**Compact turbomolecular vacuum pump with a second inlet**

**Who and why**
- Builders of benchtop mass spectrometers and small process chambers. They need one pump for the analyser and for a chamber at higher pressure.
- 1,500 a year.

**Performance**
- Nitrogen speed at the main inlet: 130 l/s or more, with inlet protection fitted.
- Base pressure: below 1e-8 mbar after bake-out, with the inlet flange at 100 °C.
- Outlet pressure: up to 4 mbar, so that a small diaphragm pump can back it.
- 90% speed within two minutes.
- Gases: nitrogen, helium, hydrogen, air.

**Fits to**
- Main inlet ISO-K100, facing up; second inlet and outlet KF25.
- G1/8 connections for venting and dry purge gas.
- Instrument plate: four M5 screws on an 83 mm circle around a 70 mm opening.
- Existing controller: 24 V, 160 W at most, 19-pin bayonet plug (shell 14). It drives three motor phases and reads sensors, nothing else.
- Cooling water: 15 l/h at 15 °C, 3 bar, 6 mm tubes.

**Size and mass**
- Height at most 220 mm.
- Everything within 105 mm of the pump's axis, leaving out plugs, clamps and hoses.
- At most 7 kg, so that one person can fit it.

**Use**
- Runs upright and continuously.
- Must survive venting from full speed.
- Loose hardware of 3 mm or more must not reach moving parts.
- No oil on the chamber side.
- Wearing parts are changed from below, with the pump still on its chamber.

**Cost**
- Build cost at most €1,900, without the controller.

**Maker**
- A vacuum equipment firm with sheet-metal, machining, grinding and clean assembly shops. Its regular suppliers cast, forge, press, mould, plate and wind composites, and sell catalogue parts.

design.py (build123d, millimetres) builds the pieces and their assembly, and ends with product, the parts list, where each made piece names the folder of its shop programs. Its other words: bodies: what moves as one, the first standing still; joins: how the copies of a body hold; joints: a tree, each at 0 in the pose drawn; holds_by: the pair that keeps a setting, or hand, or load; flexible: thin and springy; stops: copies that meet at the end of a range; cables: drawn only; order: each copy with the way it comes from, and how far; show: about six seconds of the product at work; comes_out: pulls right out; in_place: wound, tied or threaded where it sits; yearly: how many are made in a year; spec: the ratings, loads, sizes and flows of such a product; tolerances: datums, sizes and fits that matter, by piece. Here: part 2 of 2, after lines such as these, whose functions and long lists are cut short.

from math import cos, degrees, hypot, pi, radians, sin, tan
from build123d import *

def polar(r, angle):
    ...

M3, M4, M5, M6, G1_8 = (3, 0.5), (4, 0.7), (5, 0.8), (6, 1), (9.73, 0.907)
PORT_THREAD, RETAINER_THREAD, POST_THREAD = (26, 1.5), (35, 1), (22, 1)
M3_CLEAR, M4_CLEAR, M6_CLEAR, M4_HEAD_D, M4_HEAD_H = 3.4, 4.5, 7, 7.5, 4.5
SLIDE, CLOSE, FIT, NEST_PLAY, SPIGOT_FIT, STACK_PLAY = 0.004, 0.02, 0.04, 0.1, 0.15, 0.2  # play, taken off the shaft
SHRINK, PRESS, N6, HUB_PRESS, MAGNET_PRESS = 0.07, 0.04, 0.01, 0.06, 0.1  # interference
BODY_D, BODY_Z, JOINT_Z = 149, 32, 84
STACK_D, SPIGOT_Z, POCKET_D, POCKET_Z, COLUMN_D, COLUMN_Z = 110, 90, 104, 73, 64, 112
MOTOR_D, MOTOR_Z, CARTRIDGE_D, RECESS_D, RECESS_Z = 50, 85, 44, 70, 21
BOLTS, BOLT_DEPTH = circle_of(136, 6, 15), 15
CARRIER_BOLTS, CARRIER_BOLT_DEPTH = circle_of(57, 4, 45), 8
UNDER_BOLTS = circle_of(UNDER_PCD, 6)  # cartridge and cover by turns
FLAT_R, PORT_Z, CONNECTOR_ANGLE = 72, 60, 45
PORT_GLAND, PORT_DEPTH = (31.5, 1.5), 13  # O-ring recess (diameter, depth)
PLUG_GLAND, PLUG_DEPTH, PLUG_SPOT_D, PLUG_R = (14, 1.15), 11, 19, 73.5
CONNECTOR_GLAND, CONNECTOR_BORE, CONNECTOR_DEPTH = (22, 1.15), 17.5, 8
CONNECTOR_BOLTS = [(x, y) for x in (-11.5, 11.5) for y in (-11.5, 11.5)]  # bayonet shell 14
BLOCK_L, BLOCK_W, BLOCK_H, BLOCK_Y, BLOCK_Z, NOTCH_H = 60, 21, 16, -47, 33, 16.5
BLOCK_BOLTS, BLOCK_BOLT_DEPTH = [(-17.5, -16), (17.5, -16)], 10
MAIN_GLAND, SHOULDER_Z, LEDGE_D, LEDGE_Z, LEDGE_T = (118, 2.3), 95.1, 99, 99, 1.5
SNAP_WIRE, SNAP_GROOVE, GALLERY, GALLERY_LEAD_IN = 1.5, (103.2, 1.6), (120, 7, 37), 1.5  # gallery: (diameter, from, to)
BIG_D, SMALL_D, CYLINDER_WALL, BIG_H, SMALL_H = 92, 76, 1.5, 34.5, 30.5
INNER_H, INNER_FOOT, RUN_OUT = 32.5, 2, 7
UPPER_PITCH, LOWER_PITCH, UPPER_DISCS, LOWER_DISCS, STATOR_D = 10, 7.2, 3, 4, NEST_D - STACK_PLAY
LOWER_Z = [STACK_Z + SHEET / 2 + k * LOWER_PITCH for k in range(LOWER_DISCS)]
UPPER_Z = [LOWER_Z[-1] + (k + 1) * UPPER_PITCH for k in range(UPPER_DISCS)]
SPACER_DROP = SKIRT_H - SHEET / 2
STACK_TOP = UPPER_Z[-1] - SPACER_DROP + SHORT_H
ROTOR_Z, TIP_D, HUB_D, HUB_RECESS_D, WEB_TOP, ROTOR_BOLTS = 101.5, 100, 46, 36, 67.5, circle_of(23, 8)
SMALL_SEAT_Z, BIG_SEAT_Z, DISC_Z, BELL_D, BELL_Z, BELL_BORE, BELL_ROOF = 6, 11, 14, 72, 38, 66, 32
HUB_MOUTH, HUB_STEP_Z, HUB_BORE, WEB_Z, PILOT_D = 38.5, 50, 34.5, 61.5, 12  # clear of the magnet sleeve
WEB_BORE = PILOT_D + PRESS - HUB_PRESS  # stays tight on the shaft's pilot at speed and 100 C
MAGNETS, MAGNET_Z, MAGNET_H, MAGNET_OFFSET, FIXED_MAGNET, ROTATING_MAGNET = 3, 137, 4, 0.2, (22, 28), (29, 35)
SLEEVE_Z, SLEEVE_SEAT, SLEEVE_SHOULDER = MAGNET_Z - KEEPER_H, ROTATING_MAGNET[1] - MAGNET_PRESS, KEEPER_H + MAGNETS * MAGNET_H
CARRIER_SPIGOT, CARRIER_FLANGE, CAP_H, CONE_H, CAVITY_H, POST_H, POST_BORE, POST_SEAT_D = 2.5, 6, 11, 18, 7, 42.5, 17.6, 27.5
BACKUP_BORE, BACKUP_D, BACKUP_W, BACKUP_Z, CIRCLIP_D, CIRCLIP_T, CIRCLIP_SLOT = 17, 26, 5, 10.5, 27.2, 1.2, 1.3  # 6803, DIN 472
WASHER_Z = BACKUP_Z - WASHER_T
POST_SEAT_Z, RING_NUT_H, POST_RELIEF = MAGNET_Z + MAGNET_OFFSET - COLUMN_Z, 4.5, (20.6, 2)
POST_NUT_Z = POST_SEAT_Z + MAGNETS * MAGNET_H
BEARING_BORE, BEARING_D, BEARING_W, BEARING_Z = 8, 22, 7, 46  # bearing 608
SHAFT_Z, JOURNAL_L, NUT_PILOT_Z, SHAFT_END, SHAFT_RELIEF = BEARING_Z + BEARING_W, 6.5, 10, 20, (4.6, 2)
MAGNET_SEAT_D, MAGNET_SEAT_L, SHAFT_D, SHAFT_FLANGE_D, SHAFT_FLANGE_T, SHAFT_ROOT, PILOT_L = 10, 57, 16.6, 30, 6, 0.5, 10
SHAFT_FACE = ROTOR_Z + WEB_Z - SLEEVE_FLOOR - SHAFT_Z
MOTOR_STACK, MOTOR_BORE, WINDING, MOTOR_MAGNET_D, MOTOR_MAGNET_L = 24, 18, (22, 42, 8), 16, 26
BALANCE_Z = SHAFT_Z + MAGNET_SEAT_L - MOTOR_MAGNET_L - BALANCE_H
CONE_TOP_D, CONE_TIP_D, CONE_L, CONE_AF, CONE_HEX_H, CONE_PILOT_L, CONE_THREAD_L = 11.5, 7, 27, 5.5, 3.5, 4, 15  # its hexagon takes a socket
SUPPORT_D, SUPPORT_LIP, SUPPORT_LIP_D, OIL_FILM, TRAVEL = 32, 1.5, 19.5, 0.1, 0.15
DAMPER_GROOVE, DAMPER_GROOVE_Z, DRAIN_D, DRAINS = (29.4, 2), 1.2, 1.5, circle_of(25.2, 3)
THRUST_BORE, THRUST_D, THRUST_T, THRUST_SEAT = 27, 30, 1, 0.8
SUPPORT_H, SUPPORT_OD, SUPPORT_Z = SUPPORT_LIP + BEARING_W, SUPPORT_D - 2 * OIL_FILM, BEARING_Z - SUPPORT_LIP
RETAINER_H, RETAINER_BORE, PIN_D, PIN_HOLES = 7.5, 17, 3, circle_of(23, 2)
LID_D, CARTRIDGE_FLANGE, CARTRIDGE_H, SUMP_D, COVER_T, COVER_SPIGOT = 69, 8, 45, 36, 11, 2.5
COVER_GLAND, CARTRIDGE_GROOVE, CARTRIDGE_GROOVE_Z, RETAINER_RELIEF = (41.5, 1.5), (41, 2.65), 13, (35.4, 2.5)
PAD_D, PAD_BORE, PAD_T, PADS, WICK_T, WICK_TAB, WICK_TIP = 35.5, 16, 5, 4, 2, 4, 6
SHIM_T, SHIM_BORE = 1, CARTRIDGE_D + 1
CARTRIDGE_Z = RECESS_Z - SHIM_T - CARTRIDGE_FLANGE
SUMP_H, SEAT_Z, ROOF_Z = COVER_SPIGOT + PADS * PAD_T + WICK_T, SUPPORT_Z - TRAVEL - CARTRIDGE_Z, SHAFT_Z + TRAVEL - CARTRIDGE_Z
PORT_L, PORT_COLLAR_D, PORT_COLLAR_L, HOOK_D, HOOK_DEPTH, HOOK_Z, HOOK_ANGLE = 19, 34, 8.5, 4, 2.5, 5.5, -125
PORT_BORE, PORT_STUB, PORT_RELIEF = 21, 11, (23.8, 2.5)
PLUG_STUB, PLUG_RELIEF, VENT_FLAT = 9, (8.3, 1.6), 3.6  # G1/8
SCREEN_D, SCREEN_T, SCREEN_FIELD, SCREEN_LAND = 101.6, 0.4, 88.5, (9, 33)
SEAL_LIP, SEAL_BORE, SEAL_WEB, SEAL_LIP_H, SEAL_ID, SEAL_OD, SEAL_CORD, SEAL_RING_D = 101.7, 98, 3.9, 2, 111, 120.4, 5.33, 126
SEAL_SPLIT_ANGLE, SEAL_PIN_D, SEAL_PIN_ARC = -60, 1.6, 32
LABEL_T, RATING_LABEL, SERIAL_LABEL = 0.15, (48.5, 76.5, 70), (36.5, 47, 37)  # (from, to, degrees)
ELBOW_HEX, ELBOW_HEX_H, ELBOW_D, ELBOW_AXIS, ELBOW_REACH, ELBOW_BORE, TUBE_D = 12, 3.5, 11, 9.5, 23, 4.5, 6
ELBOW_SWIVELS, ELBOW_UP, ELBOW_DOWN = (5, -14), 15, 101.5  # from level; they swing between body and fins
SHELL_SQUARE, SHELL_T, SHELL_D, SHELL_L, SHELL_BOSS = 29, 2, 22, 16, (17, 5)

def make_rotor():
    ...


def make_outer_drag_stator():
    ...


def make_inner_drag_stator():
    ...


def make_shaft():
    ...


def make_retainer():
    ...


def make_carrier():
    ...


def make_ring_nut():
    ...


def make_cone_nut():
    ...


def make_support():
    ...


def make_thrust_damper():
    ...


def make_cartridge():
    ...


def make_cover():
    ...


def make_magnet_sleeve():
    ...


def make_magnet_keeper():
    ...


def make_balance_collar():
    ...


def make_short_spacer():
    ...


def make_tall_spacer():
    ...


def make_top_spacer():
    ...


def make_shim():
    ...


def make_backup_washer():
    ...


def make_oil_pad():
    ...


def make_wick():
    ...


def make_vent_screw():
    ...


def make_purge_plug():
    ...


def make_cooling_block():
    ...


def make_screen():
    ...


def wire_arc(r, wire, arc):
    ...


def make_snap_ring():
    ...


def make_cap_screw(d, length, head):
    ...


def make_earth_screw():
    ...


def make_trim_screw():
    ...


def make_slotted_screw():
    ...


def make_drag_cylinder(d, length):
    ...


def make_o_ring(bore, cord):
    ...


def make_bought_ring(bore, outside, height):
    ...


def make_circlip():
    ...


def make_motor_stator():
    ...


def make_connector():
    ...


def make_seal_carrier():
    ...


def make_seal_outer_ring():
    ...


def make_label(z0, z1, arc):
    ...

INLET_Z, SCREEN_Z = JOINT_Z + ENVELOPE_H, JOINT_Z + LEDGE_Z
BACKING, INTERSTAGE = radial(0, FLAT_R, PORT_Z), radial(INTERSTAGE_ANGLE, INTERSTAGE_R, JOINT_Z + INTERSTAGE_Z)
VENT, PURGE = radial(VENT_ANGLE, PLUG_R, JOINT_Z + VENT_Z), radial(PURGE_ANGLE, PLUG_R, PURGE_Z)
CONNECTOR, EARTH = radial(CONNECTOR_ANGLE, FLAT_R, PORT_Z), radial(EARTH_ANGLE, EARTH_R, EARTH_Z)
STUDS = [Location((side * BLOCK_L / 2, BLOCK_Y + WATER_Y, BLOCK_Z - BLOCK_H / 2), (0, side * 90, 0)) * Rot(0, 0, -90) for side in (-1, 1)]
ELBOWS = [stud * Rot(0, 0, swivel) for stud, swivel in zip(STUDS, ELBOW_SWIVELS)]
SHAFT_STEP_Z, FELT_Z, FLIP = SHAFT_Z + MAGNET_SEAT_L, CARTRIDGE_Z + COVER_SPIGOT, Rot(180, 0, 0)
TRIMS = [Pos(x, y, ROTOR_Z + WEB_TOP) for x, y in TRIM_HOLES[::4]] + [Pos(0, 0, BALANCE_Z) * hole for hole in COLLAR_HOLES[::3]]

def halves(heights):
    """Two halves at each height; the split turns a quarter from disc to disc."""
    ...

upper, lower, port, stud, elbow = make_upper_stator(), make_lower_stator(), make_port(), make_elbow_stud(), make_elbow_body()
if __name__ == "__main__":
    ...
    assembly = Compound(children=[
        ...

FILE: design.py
        Pos(0, 0, JOINT_Z + MAIN_GLAND[1] / 2) * make_o_ring(STACK_D, 3),  # Main O-ring-1
        Pos(0, 0, ROTOR_Z) * make_rotor(),  # Rotor-1
        Pos(0, 0, SHAFT_Z) * make_shaft(),  # Shaft-1
        *[Pos(x, y, ROTOR_Z + WEB_TOP) * make_cap_screw(3, 12, 5.5) for x, y in ROTOR_BOLTS],  # Hub screw
        Pos(0, 0, ROTOR_Z + BIG_SEAT_Z - BIG_H) * make_drag_cylinder(BIG_D, BIG_H),  # Large drag cylinder-1
        Pos(0, 0, ROTOR_Z + SMALL_SEAT_Z - SMALL_H) * make_drag_cylinder(SMALL_D, SMALL_H),  # Small drag cylinder-1
        Pos(0, 0, SLEEVE_Z) * make_magnet_sleeve(),  # Magnet sleeve-1
        Pos(0, 0, SLEEVE_Z) * make_magnet_keeper(),  # Magnet keeper-1
        *[Pos(0, 0, MAGNET_Z + k * MAGNET_H) * make_bought_ring(*ROTATING_MAGNET, MAGNET_H) for k in range(MAGNETS)],  # Rotating magnet
        Pos(0, 0, SHAFT_STEP_Z - MOTOR_MAGNET_L) * make_bought_ring(MAGNET_SEAT_D + FIT, MOTOR_MAGNET_D, MOTOR_MAGNET_L),  # Motor magnet-1
        Pos(0, 0, BALANCE_Z) * make_balance_collar(),  # Balance collar-1
        *[place * make_trim_screw() for place in TRIMS],  # Trim screw
        Pos(0, 0, MOTOR_Z) * make_motor_stator(),  # Motor stator-1
        Pos(0, 0, COLUMN_Z) * make_carrier(),  # Carrier-1
        *[Pos(x, y, COLUMN_Z + CARRIER_FLANGE) * make_cap_screw(3, 12, 5.5) for x, y in CARRIER_BOLTS],  # Carrier screw
        Pos(0, 0, COLUMN_Z + BACKUP_Z) * make_bought_ring(BACKUP_BORE, BACKUP_D, BACKUP_W),  # Backup bearing-1
        Pos(0, 0, COLUMN_Z + WASHER_Z) * make_backup_washer(),  # Backup washer-1
        Pos(0, 0, COLUMN_Z + WASHER_Z - CIRCLIP_T) * make_circlip(),  # Circlip-1
        *[Pos(0, 0, COLUMN_Z + POST_SEAT_Z + k * MAGNET_H) * make_bought_ring(*FIXED_MAGNET, MAGNET_H) for k in range(MAGNETS)],  # Fixed magnet
        Pos(0, 0, COLUMN_Z + POST_NUT_Z) * make_ring_nut(),  # Ring nut-1
        Pos(0, 0, POCKET_Z) * make_inner_drag_stator(),  # Inner drag stator-1
        Pos(0, 0, POCKET_Z + INNER_FOOT) * make_outer_drag_stator(),  # Outer drag stator-1
        *[place * lower for place in halves(LOWER_Z)],  # Lower stator half
        *[place * upper for place in halves(UPPER_Z)],  # Upper stator half
        *[Pos(0, 0, z - SPACER_DROP) * make_short_spacer() for z in LOWER_Z[:-1]],  # Short spacer
        *[Pos(0, 0, z - SPACER_DROP) * make_tall_spacer() for z in LOWER_Z[-1:] + UPPER_Z[:-1]],  # Tall spacer
        Pos(0, 0, UPPER_Z[-1] - SPACER_DROP) * make_top_spacer(),  # Top spacer-1
        Pos(0, 0, (STACK_TOP + JOINT_Z + SHOULDER_Z) / 2) * make_o_ring(104, 3),  # Stack O-ring-1
        Pos(0, 0, CARTRIDGE_Z) * make_cartridge(),  # Cartridge-1
        Pos(0, 0, CARTRIDGE_Z + CARTRIDGE_GROOVE_Z + CARTRIDGE_GROOVE[1] / 2) * make_o_ring(40, 2),  # Cartridge O-ring-1
        *[Pos(x, y, CARTRIDGE_Z + M4_HEAD_H) * FLIP * make_cap_screw(4, 12, 7) for x, y in UNDER_BOLTS[::2]],  # Cartridge screw
        Pos(0, 0, RECESS_Z - SHIM_T) * make_shim(),  # Shim-1
        Pos(0, 0, SUPPORT_Z) * make_support(),  # Bearing support-1
        Pos(0, 0, SUPPORT_Z + DAMPER_GROOVE_Z + DAMPER_GROOVE[1] / 2) * make_o_ring(29, 1.5),  # Radial damper-1
        Pos(0, 0, SUPPORT_Z - TRAVEL - THRUST_SEAT) * make_thrust_damper(),  # Thrust damper-1
        Pos(0, 0, BEARING_Z) * make_bought_ring(BEARING_BORE, 12.5, BEARING_W),  # Bearing inner ring-1
        Pos(0, 0, BEARING_Z) * make_bought_ring(12.6, BEARING_D, BEARING_W),  # Bearing outer ring-1
        Pos(0, 0, SUPPORT_Z - TRAVEL - RETAINER_H) * make_retainer(),  # Retainer-1
        Pos(0, 0, BEARING_Z) * make_cone_nut(),  # Cone nut-1
        *[Pos(0, 0, FELT_Z + k * PAD_T + (WICK_T if k else 0)) * make_oil_pad() for k in range(PADS)],  # Oil pad
        Pos(0, 0, FELT_Z + PAD_T) * make_wick(),  # Wick-1
        Pos(0, 0, CARTRIDGE_Z - COVER_T) * make_cover(),  # Cover-1
        Pos(0, 0, CARTRIDGE_Z + COVER_GLAND[1] / 2) * make_o_ring(SUMP_D, 2),  # Cover O-ring-1
        *[Pos(x, y, CARTRIDGE_Z - COVER_T + M4_HEAD_H) * FLIP * make_cap_screw(4, 25, 7) for x, y in UNDER_BOLTS[1::2]],  # Cover screw
        *[place * Rot(0, 0, HOOK_ANGLE) * port for place in (BACKING, INTERSTAGE)],  # Port
        *[place * Pos(0, 0, -PORT_GLAND[1] / 2) * make_o_ring(26, 2) for place in (BACKING, INTERSTAGE)],  # Port O-ring
        VENT * make_vent_screw(),  # Vent screw-1
        PURGE * Rot(0, 0, 90) * make_purge_plug(),  # Purge plug-1
        *[place * Pos(0, 0, -PLUG_GLAND[1] / 2) * make_o_ring(10, 1.5) for place in (VENT, PURGE)],  # Plug O-ring
        CONNECTOR * make_connector(),  # Connector-1
        CONNECTOR * Pos(0, 0, -CONNECTOR_GLAND[1] / 2) * make_o_ring(18, 1.5),  # Connector O-ring-1
        *[CONNECTOR * Pos(x, y, SHELL_T) * make_slotted_screw() for x, y in CONNECTOR_BOLTS],  # Connector screw
        EARTH * make_earth_screw(),  # Earth screw-1
        Pos(0, BLOCK_Y, BLOCK_Z) * make_cooling_block(),  # Cooling block-1
        *[Pos(x, BLOCK_Y + y, BLOCK_Z - BLOCK_H + M4_HEAD_H) * FLIP * make_cap_screw(4, 20, 7) for x, y in BLOCK_BOLTS],  # Block screw
        *[place * stud for place in STUDS],  # Elbow stud
        *[place * elbow for place in ELBOWS],  # Elbow body
        Pos(0, 0, SCREEN_Z) * make_screen(),  # Inlet screen-1
        Pos(0, 0, SCREEN_Z + SCREEN_T + SNAP_WIRE / 2) * make_snap_ring(),  # Snap ring-1
        Pos(0, 0, INLET_Z) * make_seal_carrier(),  # Seal carrier-1
        Pos(0, 0, INLET_Z + SEAL_WEB / 2) * make_o_ring((SEAL_ID + SEAL_OD) / 2 - SEAL_CORD, SEAL_CORD),  # Seal O-ring-1
        Pos(0, 0, INLET_Z) * Rot(0, 0, SEAL_SPLIT_ANGLE) * make_seal_outer_ring(),  # Seal outer ring-1
        Pos(0, 0, INLET_Z + SEAL_WEB / 2) * Rot(0, 0, SEAL_SPLIT_ANGLE - SEAL_PIN_ARC / 2) * wire_arc((SEAL_RING_D - SEAL_PIN_D) / 2, SEAL_PIN_D, SEAL_PIN_ARC),  # Seal pin-1
        Rot(0, 0, -90 - RATING_LABEL[2] / 2) * make_label(*RATING_LABEL),  # Rating label-1
        Rot(0, 0, -90 - SERIAL_LABEL[2] / 2) * make_label(*SERIAL_LABEL),  # Serial label-1
    ])


def copies(name, count):
    return [f"{name}-{k + 1}" for k in range(count)]


def made(name, material, finish="aluminium", **more):
    return {name: {"folder": name.lower().replace(" ", "_"), "material": material, "finish": finish, **more}}


def thread(size, male, z0, z1, place=Pos()):
    return {"male": male, "d": size[0], "pitch": size[1], "from": list((place * Pos(0, 0, z0)).position), "to": list((place * Pos(0, 0, z1)).position)}


def outward(place, sign=1):
    return list(sign * place.z_axis.direction)


def point(place, z=0):
    return list((place * Pos(0, 0, z)).position)


def put(names, way, travel):
    return {"put": [names] if isinstance(names, str) else names, "from": way, "travel": travel}


def stage(name, disc, lift, spacer):
    """Two stator halves slide in between the blade rows and drop onto their seat; a spacer follows."""
    return [*[{"put": [f"{name}-{2 * disc + k + 1}"], "path": [[0, 0, lift], [*polar(60, 90 * disc + 180 * k + 90), 0]]} for k in (0, 1)],
            put(spacer, ABOVE, 70)]


def past_flange(k, x, y):
    """An envelope screw is fed in on a slight tilt, so that its head passes the inlet flange."""
    return {**put(f"Envelope screw-{k + 1}", [x, y, 0], 20), "turn": {"at": [19 * x, 19 * y, JOINT_Z + 15], "axis": [-y, x, 0], "angle": 2.7}}


ABOVE, BELOW = [0, 0, 1], [0, 0, -1]
ALLOY, FREE_STEEL = "aluminium 6061-T6", "stainless steel 303"
STAINLESS = {"material": "stainless steel 304", "finish": "stainless"}
CARBON = {"material": "carbon fibre epoxy", "finish": "black plastic"}
FKM = {"material": "rubber FKM", "finish": "black rubber"}
SEAL, ELBOW = "centering ring ISO100 with FKM O-ring and outer ring", "compact push-in elbow G1/8 with captive O-ring, 6 mm tube, swivelling, 10 bar"
BEARING = "hybrid ceramic ball bearing 608, 8 x 22 x 7, P4, open, phenolic cage, oil, 90,000 rpm"
ROTATING = ["Rotor-1", "Shaft-1", *copies("Hub screw", 8), "Large drag cylinder-1", "Small drag cylinder-1", "Magnet sleeve-1", "Magnet keeper-1",
            *copies("Rotating magnet", MAGNETS), "Motor magnet-1", "Balance collar-1", *copies("Trim screw", 4), "Bearing inner ring-1", "Cone nut-1"]

product = {
    "name": "Compound turbomolecular pump, ISO-K100",
    "yearly": 1500,
    "pieces": {
        **made("Base", ALLOY, "black anodised", threads=[thread(PORT_THREAD, False, 0, -PORT_DEPTH, BACKING), thread(G1_8, False, 0, -PLUG_DEPTH, PURGE)]),
        **made("Envelope", ALLOY, threads=[thread(PORT_THREAD, False, 0, -PORT_DEPTH, Pos(0, 0, -JOINT_Z) * INTERSTAGE),
                                           thread(G1_8, False, 0, -PLUG_DEPTH, Pos(0, 0, -JOINT_Z) * VENT)]),
        **made("Rotor", "aluminium 7075-T6"),
        **made("Shaft", "stainless steel 420", "stainless", threads=[thread(M6, True, -NUT_PILOT_Z - SHAFT_RELIEF[1], -SHAFT_END)]),
        **made("Magnet sleeve", "titanium grade 5", "stainless"), **made("Magnet keeper", "aluminium 7075-T6"),
        **made("Balance collar", FREE_STEEL, "stainless"),
        **made("Carrier", ALLOY, threads=[thread(POST_THREAD, True, POST_NUT_Z, POST_H)]),
        **made("Ring nut", FREE_STEEL, "stainless", threads=[thread(POST_THREAD, False, 0, RING_NUT_H)]),
        **made("Inner drag stator", ALLOY), **made("Outer drag stator", ALLOY),
        **made("Lower stator half", "aluminium 5052-H32"), **made("Upper stator half", "aluminium 5052-H32"),
        **made("Short spacer", ALLOY), **made("Tall spacer", ALLOY), **made("Top spacer", ALLOY),
        **made("Cartridge", ALLOY, threads=[thread(RETAINER_THREAD, False, SUMP_H, SEAT_Z - RETAINER_RELIEF[1])]),
        **made("Shim", "stainless steel 304", "stainless"), **made("Backup washer", "stainless steel 304", "stainless"),
        **made("Bearing support", FREE_STEEL, "stainless"), **made("Thrust damper", "rubber FKM", "black rubber"),
        **made("Retainer", FREE_STEEL, "stainless", threads=[thread(RETAINER_THREAD, True, 0, RETAINER_H)]),
        **made("Cone nut", FREE_STEEL, "stainless", threads=[thread(M6, False, -CONE_PILOT_L, -CONE_THREAD_L)]),
        **made("Oil pad", "felt", "white felt"), **made("Wick", "felt", "white felt"),  # soaked with 8 ml of pump oil
        **made("Cover", ALLOY),
        **made("Port", "stainless steel 304", "stainless", threads=[thread(PORT_THREAD, True, -PORT_GLAND[1] - PORT_RELIEF[1], -PORT_STUB)]),
        **made("Vent screw", ALLOY, "black anodised", threads=[thread(G1_8, True, -PLUG_GLAND[1] - PLUG_RELIEF[1], -PLUG_STUB)]),
        **made("Purge plug", FREE_STEEL, "stainless", threads=[thread(G1_8, True, -PLUG_GLAND[1] - PLUG_RELIEF[1], -PLUG_STUB)]),
        **made("Cooling block", ALLOY, "nickel"),
        **made("Inlet screen", "stainless steel 304", "stainless"),
        **made("Snap ring", "stainless spring steel 301", "stainless", flexible=True),
        # Hoop-wound carbon grows less than the rotor, so speed tightens the bond; glass fibre or metal would peel off
        "Large drag cylinder": {"bought": "filament-wound carbon fibre tube 92 x 89, hoop over helical plies, ground, 34.5 long", **CARBON, "grams": 23},
        "Small drag cylinder": {"bought": "filament-wound carbon fibre tube 76 x 73, hoop over helical plies, ground, 30.5 long", **CARBON, "grams": 17},
        "Motor stator": {"bought": "frameless brushless motor stator 50 x 24, 24 V 160 W, 60,000 rpm, vacuum potted, Hall sensors and thermistor",
                         "material": "laminated silicon steel, copper", "finish": "copper", "grams": 380},
        "Motor magnet": {"bought": "two-pole sleeved SmCo magnet 16 x 10 x 26", "material": "magnet SmCo", "finish": "stainless", "grams": 26},
        "Rotating magnet": {"bought": "ring magnet 35 x 29 x 4, ground to h6, magnetised along, neodymium N40SH, 150 C", "material": "magnet NdFeB", "finish": "nickel", "grams": 9},
        "Fixed magnet": {"bought": "ring magnet 28 x 22 x 4, ground to H7, magnetised along, neodymium N40SH, 150 C", "material": "magnet NdFeB", "finish": "nickel", "grams": 7},
        "Bearing inner ring": {"bought": BEARING, "material": "bearing steel", "finish": "steel", "grams": 3},
        "Bearing outer ring": {"bought": BEARING, "material": "bearing steel, silicon nitride", "finish": "steel", "grams": 7},
        "Backup bearing": {"bought": "hybrid ceramic touch-down bearing 6803, 17 x 26 x 5, full complement, open, dry MoS2",
                           "material": "stainless steel 440C, silicon nitride", "finish": "steel", "grams": 7},  # it turns only at a touch-down
        "Circlip": {"bought": "bore circlip DIN 472 26 x 1.2, groove 27.2 x 1.3", "material": "stainless spring steel 301", "finish": "stainless", "grams": 1.6, "flexible": True},
        "Envelope screw": {"bought": "ISO4762 M6x55", **STAINLESS}, "Hub screw": {"bought": "ISO4762 M3x12", **STAINLESS},
        "Carrier screw": {"bought": "ISO4762 M3x12", **STAINLESS}, "Cartridge screw": {"bought": "ISO4762 M4x12", **STAINLESS},
        "Cover screw": {"bought": "ISO4762 M4x25", **STAINLESS}, "Block screw": {"bought": "ISO4762 M4x20", **STAINLESS},
        "Earth screw": {"bought": "ISO7380 M5x8", **STAINLESS}, "Trim screw": {"bought": "ISO4026 M3x3", **STAINLESS},
        "Connector screw": {"bought": "slotted cheese head screw ISO 1207 M3x8", **STAINLESS, "grams": 0.7, "threads": [thread(M3, True, 0, -8)]},
        "Main O-ring": {"bought": "ORING 110x3", **FKM}, "Stack O-ring": {"bought": "ORING 104x3", **FKM},
        "Cartridge O-ring": {"bought": "ORING 40x2", **FKM}, "Cover O-ring": {"bought": "ORING 36x2", **FKM}, "Port O-ring": {"bought": "ORING 26x2", **FKM},
        "Plug O-ring": {"bought": "ORING 10x1.5", **FKM}, "Connector O-ring": {"bought": "ORING 18x1.5", **FKM}, "Radial damper": {"bought": "ORING 29x1.5", **FKM},
        "Connector": {"bought": "hermetic bayonet connector, shell 14, 19 pins of 5 A", "material": "stainless steel 304", "finish": "nickel", "grams": 35},  # two pins a phase
        "Elbow stud": {"bought": ELBOW, "material": "brass", "finish": "nickel", "grams": 7, "threads": [thread(G1_8, True, 0, -6)]},
        "Elbow body": {"bought": ELBOW, "material": "pbt", "finish": "black plastic", "grams": 3},
        "Seal carrier": {"bought": SEAL, "material": "aluminium", "finish": "aluminium", "grams": 27},
        "Seal O-ring": {"bought": SEAL, "material": "rubber FKM", "finish": "#a9c072 rubber", "grams": 14},
        "Seal outer ring": {"bought": SEAL, "material": "aluminium", "finish": "aluminium", "grams": 8},
        "Seal pin": {"bought": SEAL, "material": "stainless steel 304", "finish": "#55524d steel", "grams": 0.5},
        "Rating label": {"bought": "self-adhesive label 91 x 28", "material": "polyester film", "finish": "#2b2d30 plastic", "grams": 0.5},
        "Serial label": {"bought": "self-adhesive label 48 x 10.5", "material": "polyester film", "finish": "white plastic", "grams": 0.1},
    },
    "bodies": {"housing": ["Base-1"], "rotor": ROTATING, "vent": ["Vent screw-1"], "elbow 1": ["Elbow body-1"], "elbow 2": ["Elbow body-2"]},
    "joins": [  # seats are warmed to 100 C at most for pressing; hub and trim screws, both nuts and the retainer are set in vacuum thread lock
        ["Shaft-1", "Rotor-1", "press"], ["Shaft-1", "Magnet sleeve-1", "press"], ["Balance collar-1", "Shaft-1", "glue"],
        *[[name, "Magnet sleeve-1", "press"] for name in [*copies("Rotating magnet", MAGNETS), "Magnet keeper-1"]],
        ["Large drag cylinder-1", "Rotor-1", "glue"], ["Small drag cylinder-1", "Rotor-1", "glue"],
        ["Motor magnet-1", "Shaft-1", "glue"], ["Motor stator-1", "Base-1", "press"], ["Bearing outer ring-1", "Bearing support-1", "press"],
        ["Backup bearing-1", "Carrier-1", "press"], ["Circlip-1", "Carrier-1", "snap"], ["Snap ring-1", "Envelope-1", "snap"],
        ["Seal carrier-1", "Envelope-1", "rests"], ["Rating label-1", "Base-1", "glue"], ["Serial label-1", "Base-1", "glue"],
    ],
    "joints": [
        # The stator's field drives the motor magnet, and the magnet stacks are the upper bearing; neither touches
        {"name": "spin", "type": "hinge", "on": "housing", "moves": "rotor", "at": [0, 0, BEARING_Z + BEARING_W / 2], "axis": BELOW},
        {"name": "vent", "type": "screw", "on": "housing", "moves": "vent", "at": point(VENT), "axis": outward(VENT), "pitch": G1_8[1],
         "range": [0, 3600], "comes_out": True, "holds_by": ["Plug O-ring-1", "Vent screw-1"]},
        *[{"name": f"swivel {k + 1}", "type": "hinge", "on": "housing", "moves": f"elbow {k + 1}", "at": point(STUDS[k], ELBOW_AXIS), "axis": outward(STUDS[k]),
           "range": [end - ELBOW_SWIVELS[k] for end in ends], "holds_by": [f"Elbow stud-{k + 1}", f"Elbow body-{k + 1}"]}
          for k, ends in enumerate([(-ELBOW_DOWN, ELBOW_UP), (-ELBOW_UP, ELBOW_DOWN)])],
    ],
    "stops": [{"joint": "vent", "at": 0, "between": ["Vent screw-1", "Envelope-1"]}],
    "cables": [
        {"d": d, "finish": f"{colour} plastic", "through": [
            ["housing", [*polar(16, CONNECTOR_ANGLE + 12 * side), MOTOR_Z - WINDING[2]], BELOW],
            ["housing", point(CONNECTOR * Pos(-3, 3 * side), -FLAT_R + CARTRIDGE_D / 2 + 2), outward(CONNECTOR)],
            ["housing", point(CONNECTOR * Pos(-3, 3 * side), -SHELL_BOSS[1]), outward(CONNECTOR)]]}
        for side, d, colour in ((-1.5, 1.5, "red"), (-0.5, 1.5, "yellow"), (0.5, 1.5, "blue"), (1.5, 2.2, "white"))],
    "order": [
        {"put": ["Base-1"]}, put("Motor stator-1", ABOVE, 40),
        put("Connector O-ring-1", outward(CONNECTOR), 10), put("Connector-1", outward(CONNECTOR), 15), put(copies("Connector screw", 4), outward(CONNECTOR), 25),
        {"group": "carrier", "steps": [{"put": ["Carrier-1"]}, put("Backup bearing-1", BELOW, 25), put("Backup washer-1", BELOW, 20), put("Circlip-1", BELOW, 20),
                                       *[put(magnet, ABOVE, 25) for magnet in copies("Fixed magnet", MAGNETS)], put("Ring nut-1", ABOVE, 10)]},
        put("@carrier", ABOVE, 20), put(copies("Carrier screw", 4), ABOVE, 50),
        put("Inner drag stator-1", ABOVE, 90), put("Outer drag stator-1", ABOVE, 90),
        {"group": "rotor", "steps": [{"put": ["Shaft-1"]}, put("Magnet sleeve-1", ABOVE, 45),
                                     *[put(magnet, BELOW, 125) for magnet in copies("Rotating magnet", MAGNETS)[::-1]], put("Magnet keeper-1", BELOW, 115),
                                     put("Rotor-1", ABOVE, 100), put(copies("Hub screw", 8), ABOVE, 30),
                                     put("Small drag cylinder-1", BELOW, 80), put("Large drag cylinder-1", BELOW, 85),
                                     put("Motor magnet-1", BELOW, 85), put("Balance collar-1", BELOW, 55),
                                     # The whole rotor is balanced in two planes to 0.1 g mm each, with screws ground to weight, and trimmed again at speed
                                     *[put(name, outward(place), 15) for name, place in zip(copies("Trim screw", 4), TRIMS)]]},
        put("@rotor", ABOVE, 130),
        {"group": "bearing", "steps": [{"put": ["Bearing support-1"]}, put(["Bearing inner ring-1", "Bearing outer ring-1"], ABOVE, 15), put("Radial damper-1", BELOW, 10)]},
        {"group": "retainer", "steps": [{"put": ["Retainer-1"]}, put("Thrust damper-1", ABOVE, 10)]},
        {"group": "cartridge", "steps": [{"put": ["Cartridge-1"]}, put("Shim-1", ABOVE, 45), put("Cartridge O-ring-1", ABOVE, 40),
                                         put("@bearing", BELOW, 50), put("@retainer", BELOW, 40)]},
        put("@cartridge", BELOW, 65), put(copies("Cartridge screw", 3), BELOW, 35), put("Cone nut-1", BELOW, 55),
        *[put(felt, BELOW, 45) for felt in ("Oil pad-4", "Oil pad-3", "Oil pad-2", "Wick-1", "Oil pad-1")],
        put("Cover O-ring-1", BELOW, 20), put("Cover-1", BELOW, 20), put(copies("Cover screw", 3), BELOW, 35),
        *[step for disc, spacer in enumerate([*copies("Short spacer", 3), "Tall spacer-1"]) for step in stage("Lower stator half", disc, 1.1, spacer)],
        *[step for disc, spacer in enumerate(["Tall spacer-2", "Tall spacer-3", "Top spacer-1"]) for step in stage("Upper stator half", disc, 1.5, spacer)],
        put("Stack O-ring-1", ABOVE, 10), put("Main O-ring-1", ABOVE, 105), put("Envelope-1", ABOVE, 105),
        *[past_flange(k, x, y) for k, (x, y) in enumerate(BOLTS)],
        *[put(name, outward(place), 20) for place, names in (
            (BACKING, ("Port O-ring-1", "Port-1")), (INTERSTAGE, ("Port O-ring-2", "Port-2")), (VENT, ("Plug O-ring-1", "Vent screw-1")),
            (PURGE, ("Plug O-ring-2", "Purge plug-1")), (EARTH, ("Earth screw-1",))) for name in names],
        {"group": "cooler", "steps": [{"put": ["Cooling block-1"]}, *[put([f"Elbow stud-{k + 1}", f"Elbow body-{k + 1}"], outward(STUDS[k]), 15) for k in (0, 1)]]},
        put("@cooler", [0, -1, 0], 35), put(copies("Block screw", 2), BELOW, 45),
        put("Inlet screen-1", ABOVE, 15), {"put": ["Snap ring-1"], "in_place": "opened"},  # it is squeezed shut and let go
        put(["Seal carrier-1", "Seal O-ring-1", "Seal outer ring-1", "Seal pin-1"], ABOVE, 15), put(["Rating label-1", "Serial label-1"], [0, -1, 0], 25),
    ],
    "tolerances": {
        "Rotor": {"features": [{"at": [WEB_BORE / 2, 0, (WEB_Z + WEB_TOP) / 2], "size": "H6"}]},
        "Shaft": {"features": [{"at": [(PILOT_D + PRESS) / 2, 0, SHAFT_FACE + PILOT_L / 2], "size": "h5"}]},
        "Magnet sleeve": {"features": [{"at": [SLEEVE_SEAT / 2, 0, SLEEVE_SHOULDER / 2], "size": "JS6"}]},
    },
    "show": [{"move": {"spin": 180}, "seconds": 1}, {"move": {"spin": 1620}, "seconds": 3, "steady": True},
             {"move": {"vent": 540, "spin": 1800}, "seconds": 1.5}, {"move": {"vent": 0}, "seconds": 1}],

    "spec": {
        "size": [None, None, INLET_Z + SEAL_WEB + SEAL_LIP_H], "rpm": 60000, "volts": 24, "watts": 160,  # from an outside controller that limits current and heat
        "grams": 5600,
        "vacuum": ["Envelope-1", "Base-1", "Cartridge-1", "Cover-1", "Port-1", "Port-2", "Vent screw-1", "Purge plug-1", "Connector-1"],
        "mbar": 1e-8, "bake_c": 100, "meets": ["N2", "He", "H2", "air"],
        "wetted": ["Rotor-1", "Inlet screen-1", "Inner drag stator-1", "Outer drag stator-1", "Large drag cylinder-1", "Small drag cylinder-1",
                   *copies("Upper stator half", 2 * UPPER_DISCS), *copies("Lower stator half", 2 * LOWER_DISCS), *copies("Short spacer", 3), *copies("Tall spacer", 3),
                   "Top spacer-1", "Stack O-ring-1", "Snap ring-1"],
        "mates": [["Envelope-1", "ISO-K100 flange", [0, 0, INLET_Z], ABOVE],
                  ["Port-1", "KF25 flange", point(BACKING, PORT_L), outward(BACKING)], ["Port-2", "KF25 flange", point(INTERSTAGE, PORT_L), outward(INTERSTAGE)],
                  ["Envelope-1", "G1/8", point(VENT), outward(VENT)], ["Base-1", "G1/8", point(PURGE), outward(PURGE)], ["Base-1", "PCD 83"]],
        "flows": [{"of": "vacuum", "in": [35, 0, INLET_Z - 3], "out": point(BACKING, PORT_L - 4)},
                  {"of": "vacuum", "in": point(INTERSTAGE, PORT_L - 4), "out": point(BACKING, PORT_L - 4)},
                  {"of": "water", "bar": 3, "bore": 4, "in": point(ELBOWS[0] * Pos(ELBOW_REACH - 2, 0), ELBOW_AXIS), "out": point(ELBOWS[1] * Pos(ELBOW_REACH - 2, 0), ELBOW_AXIS)}],
    },
}
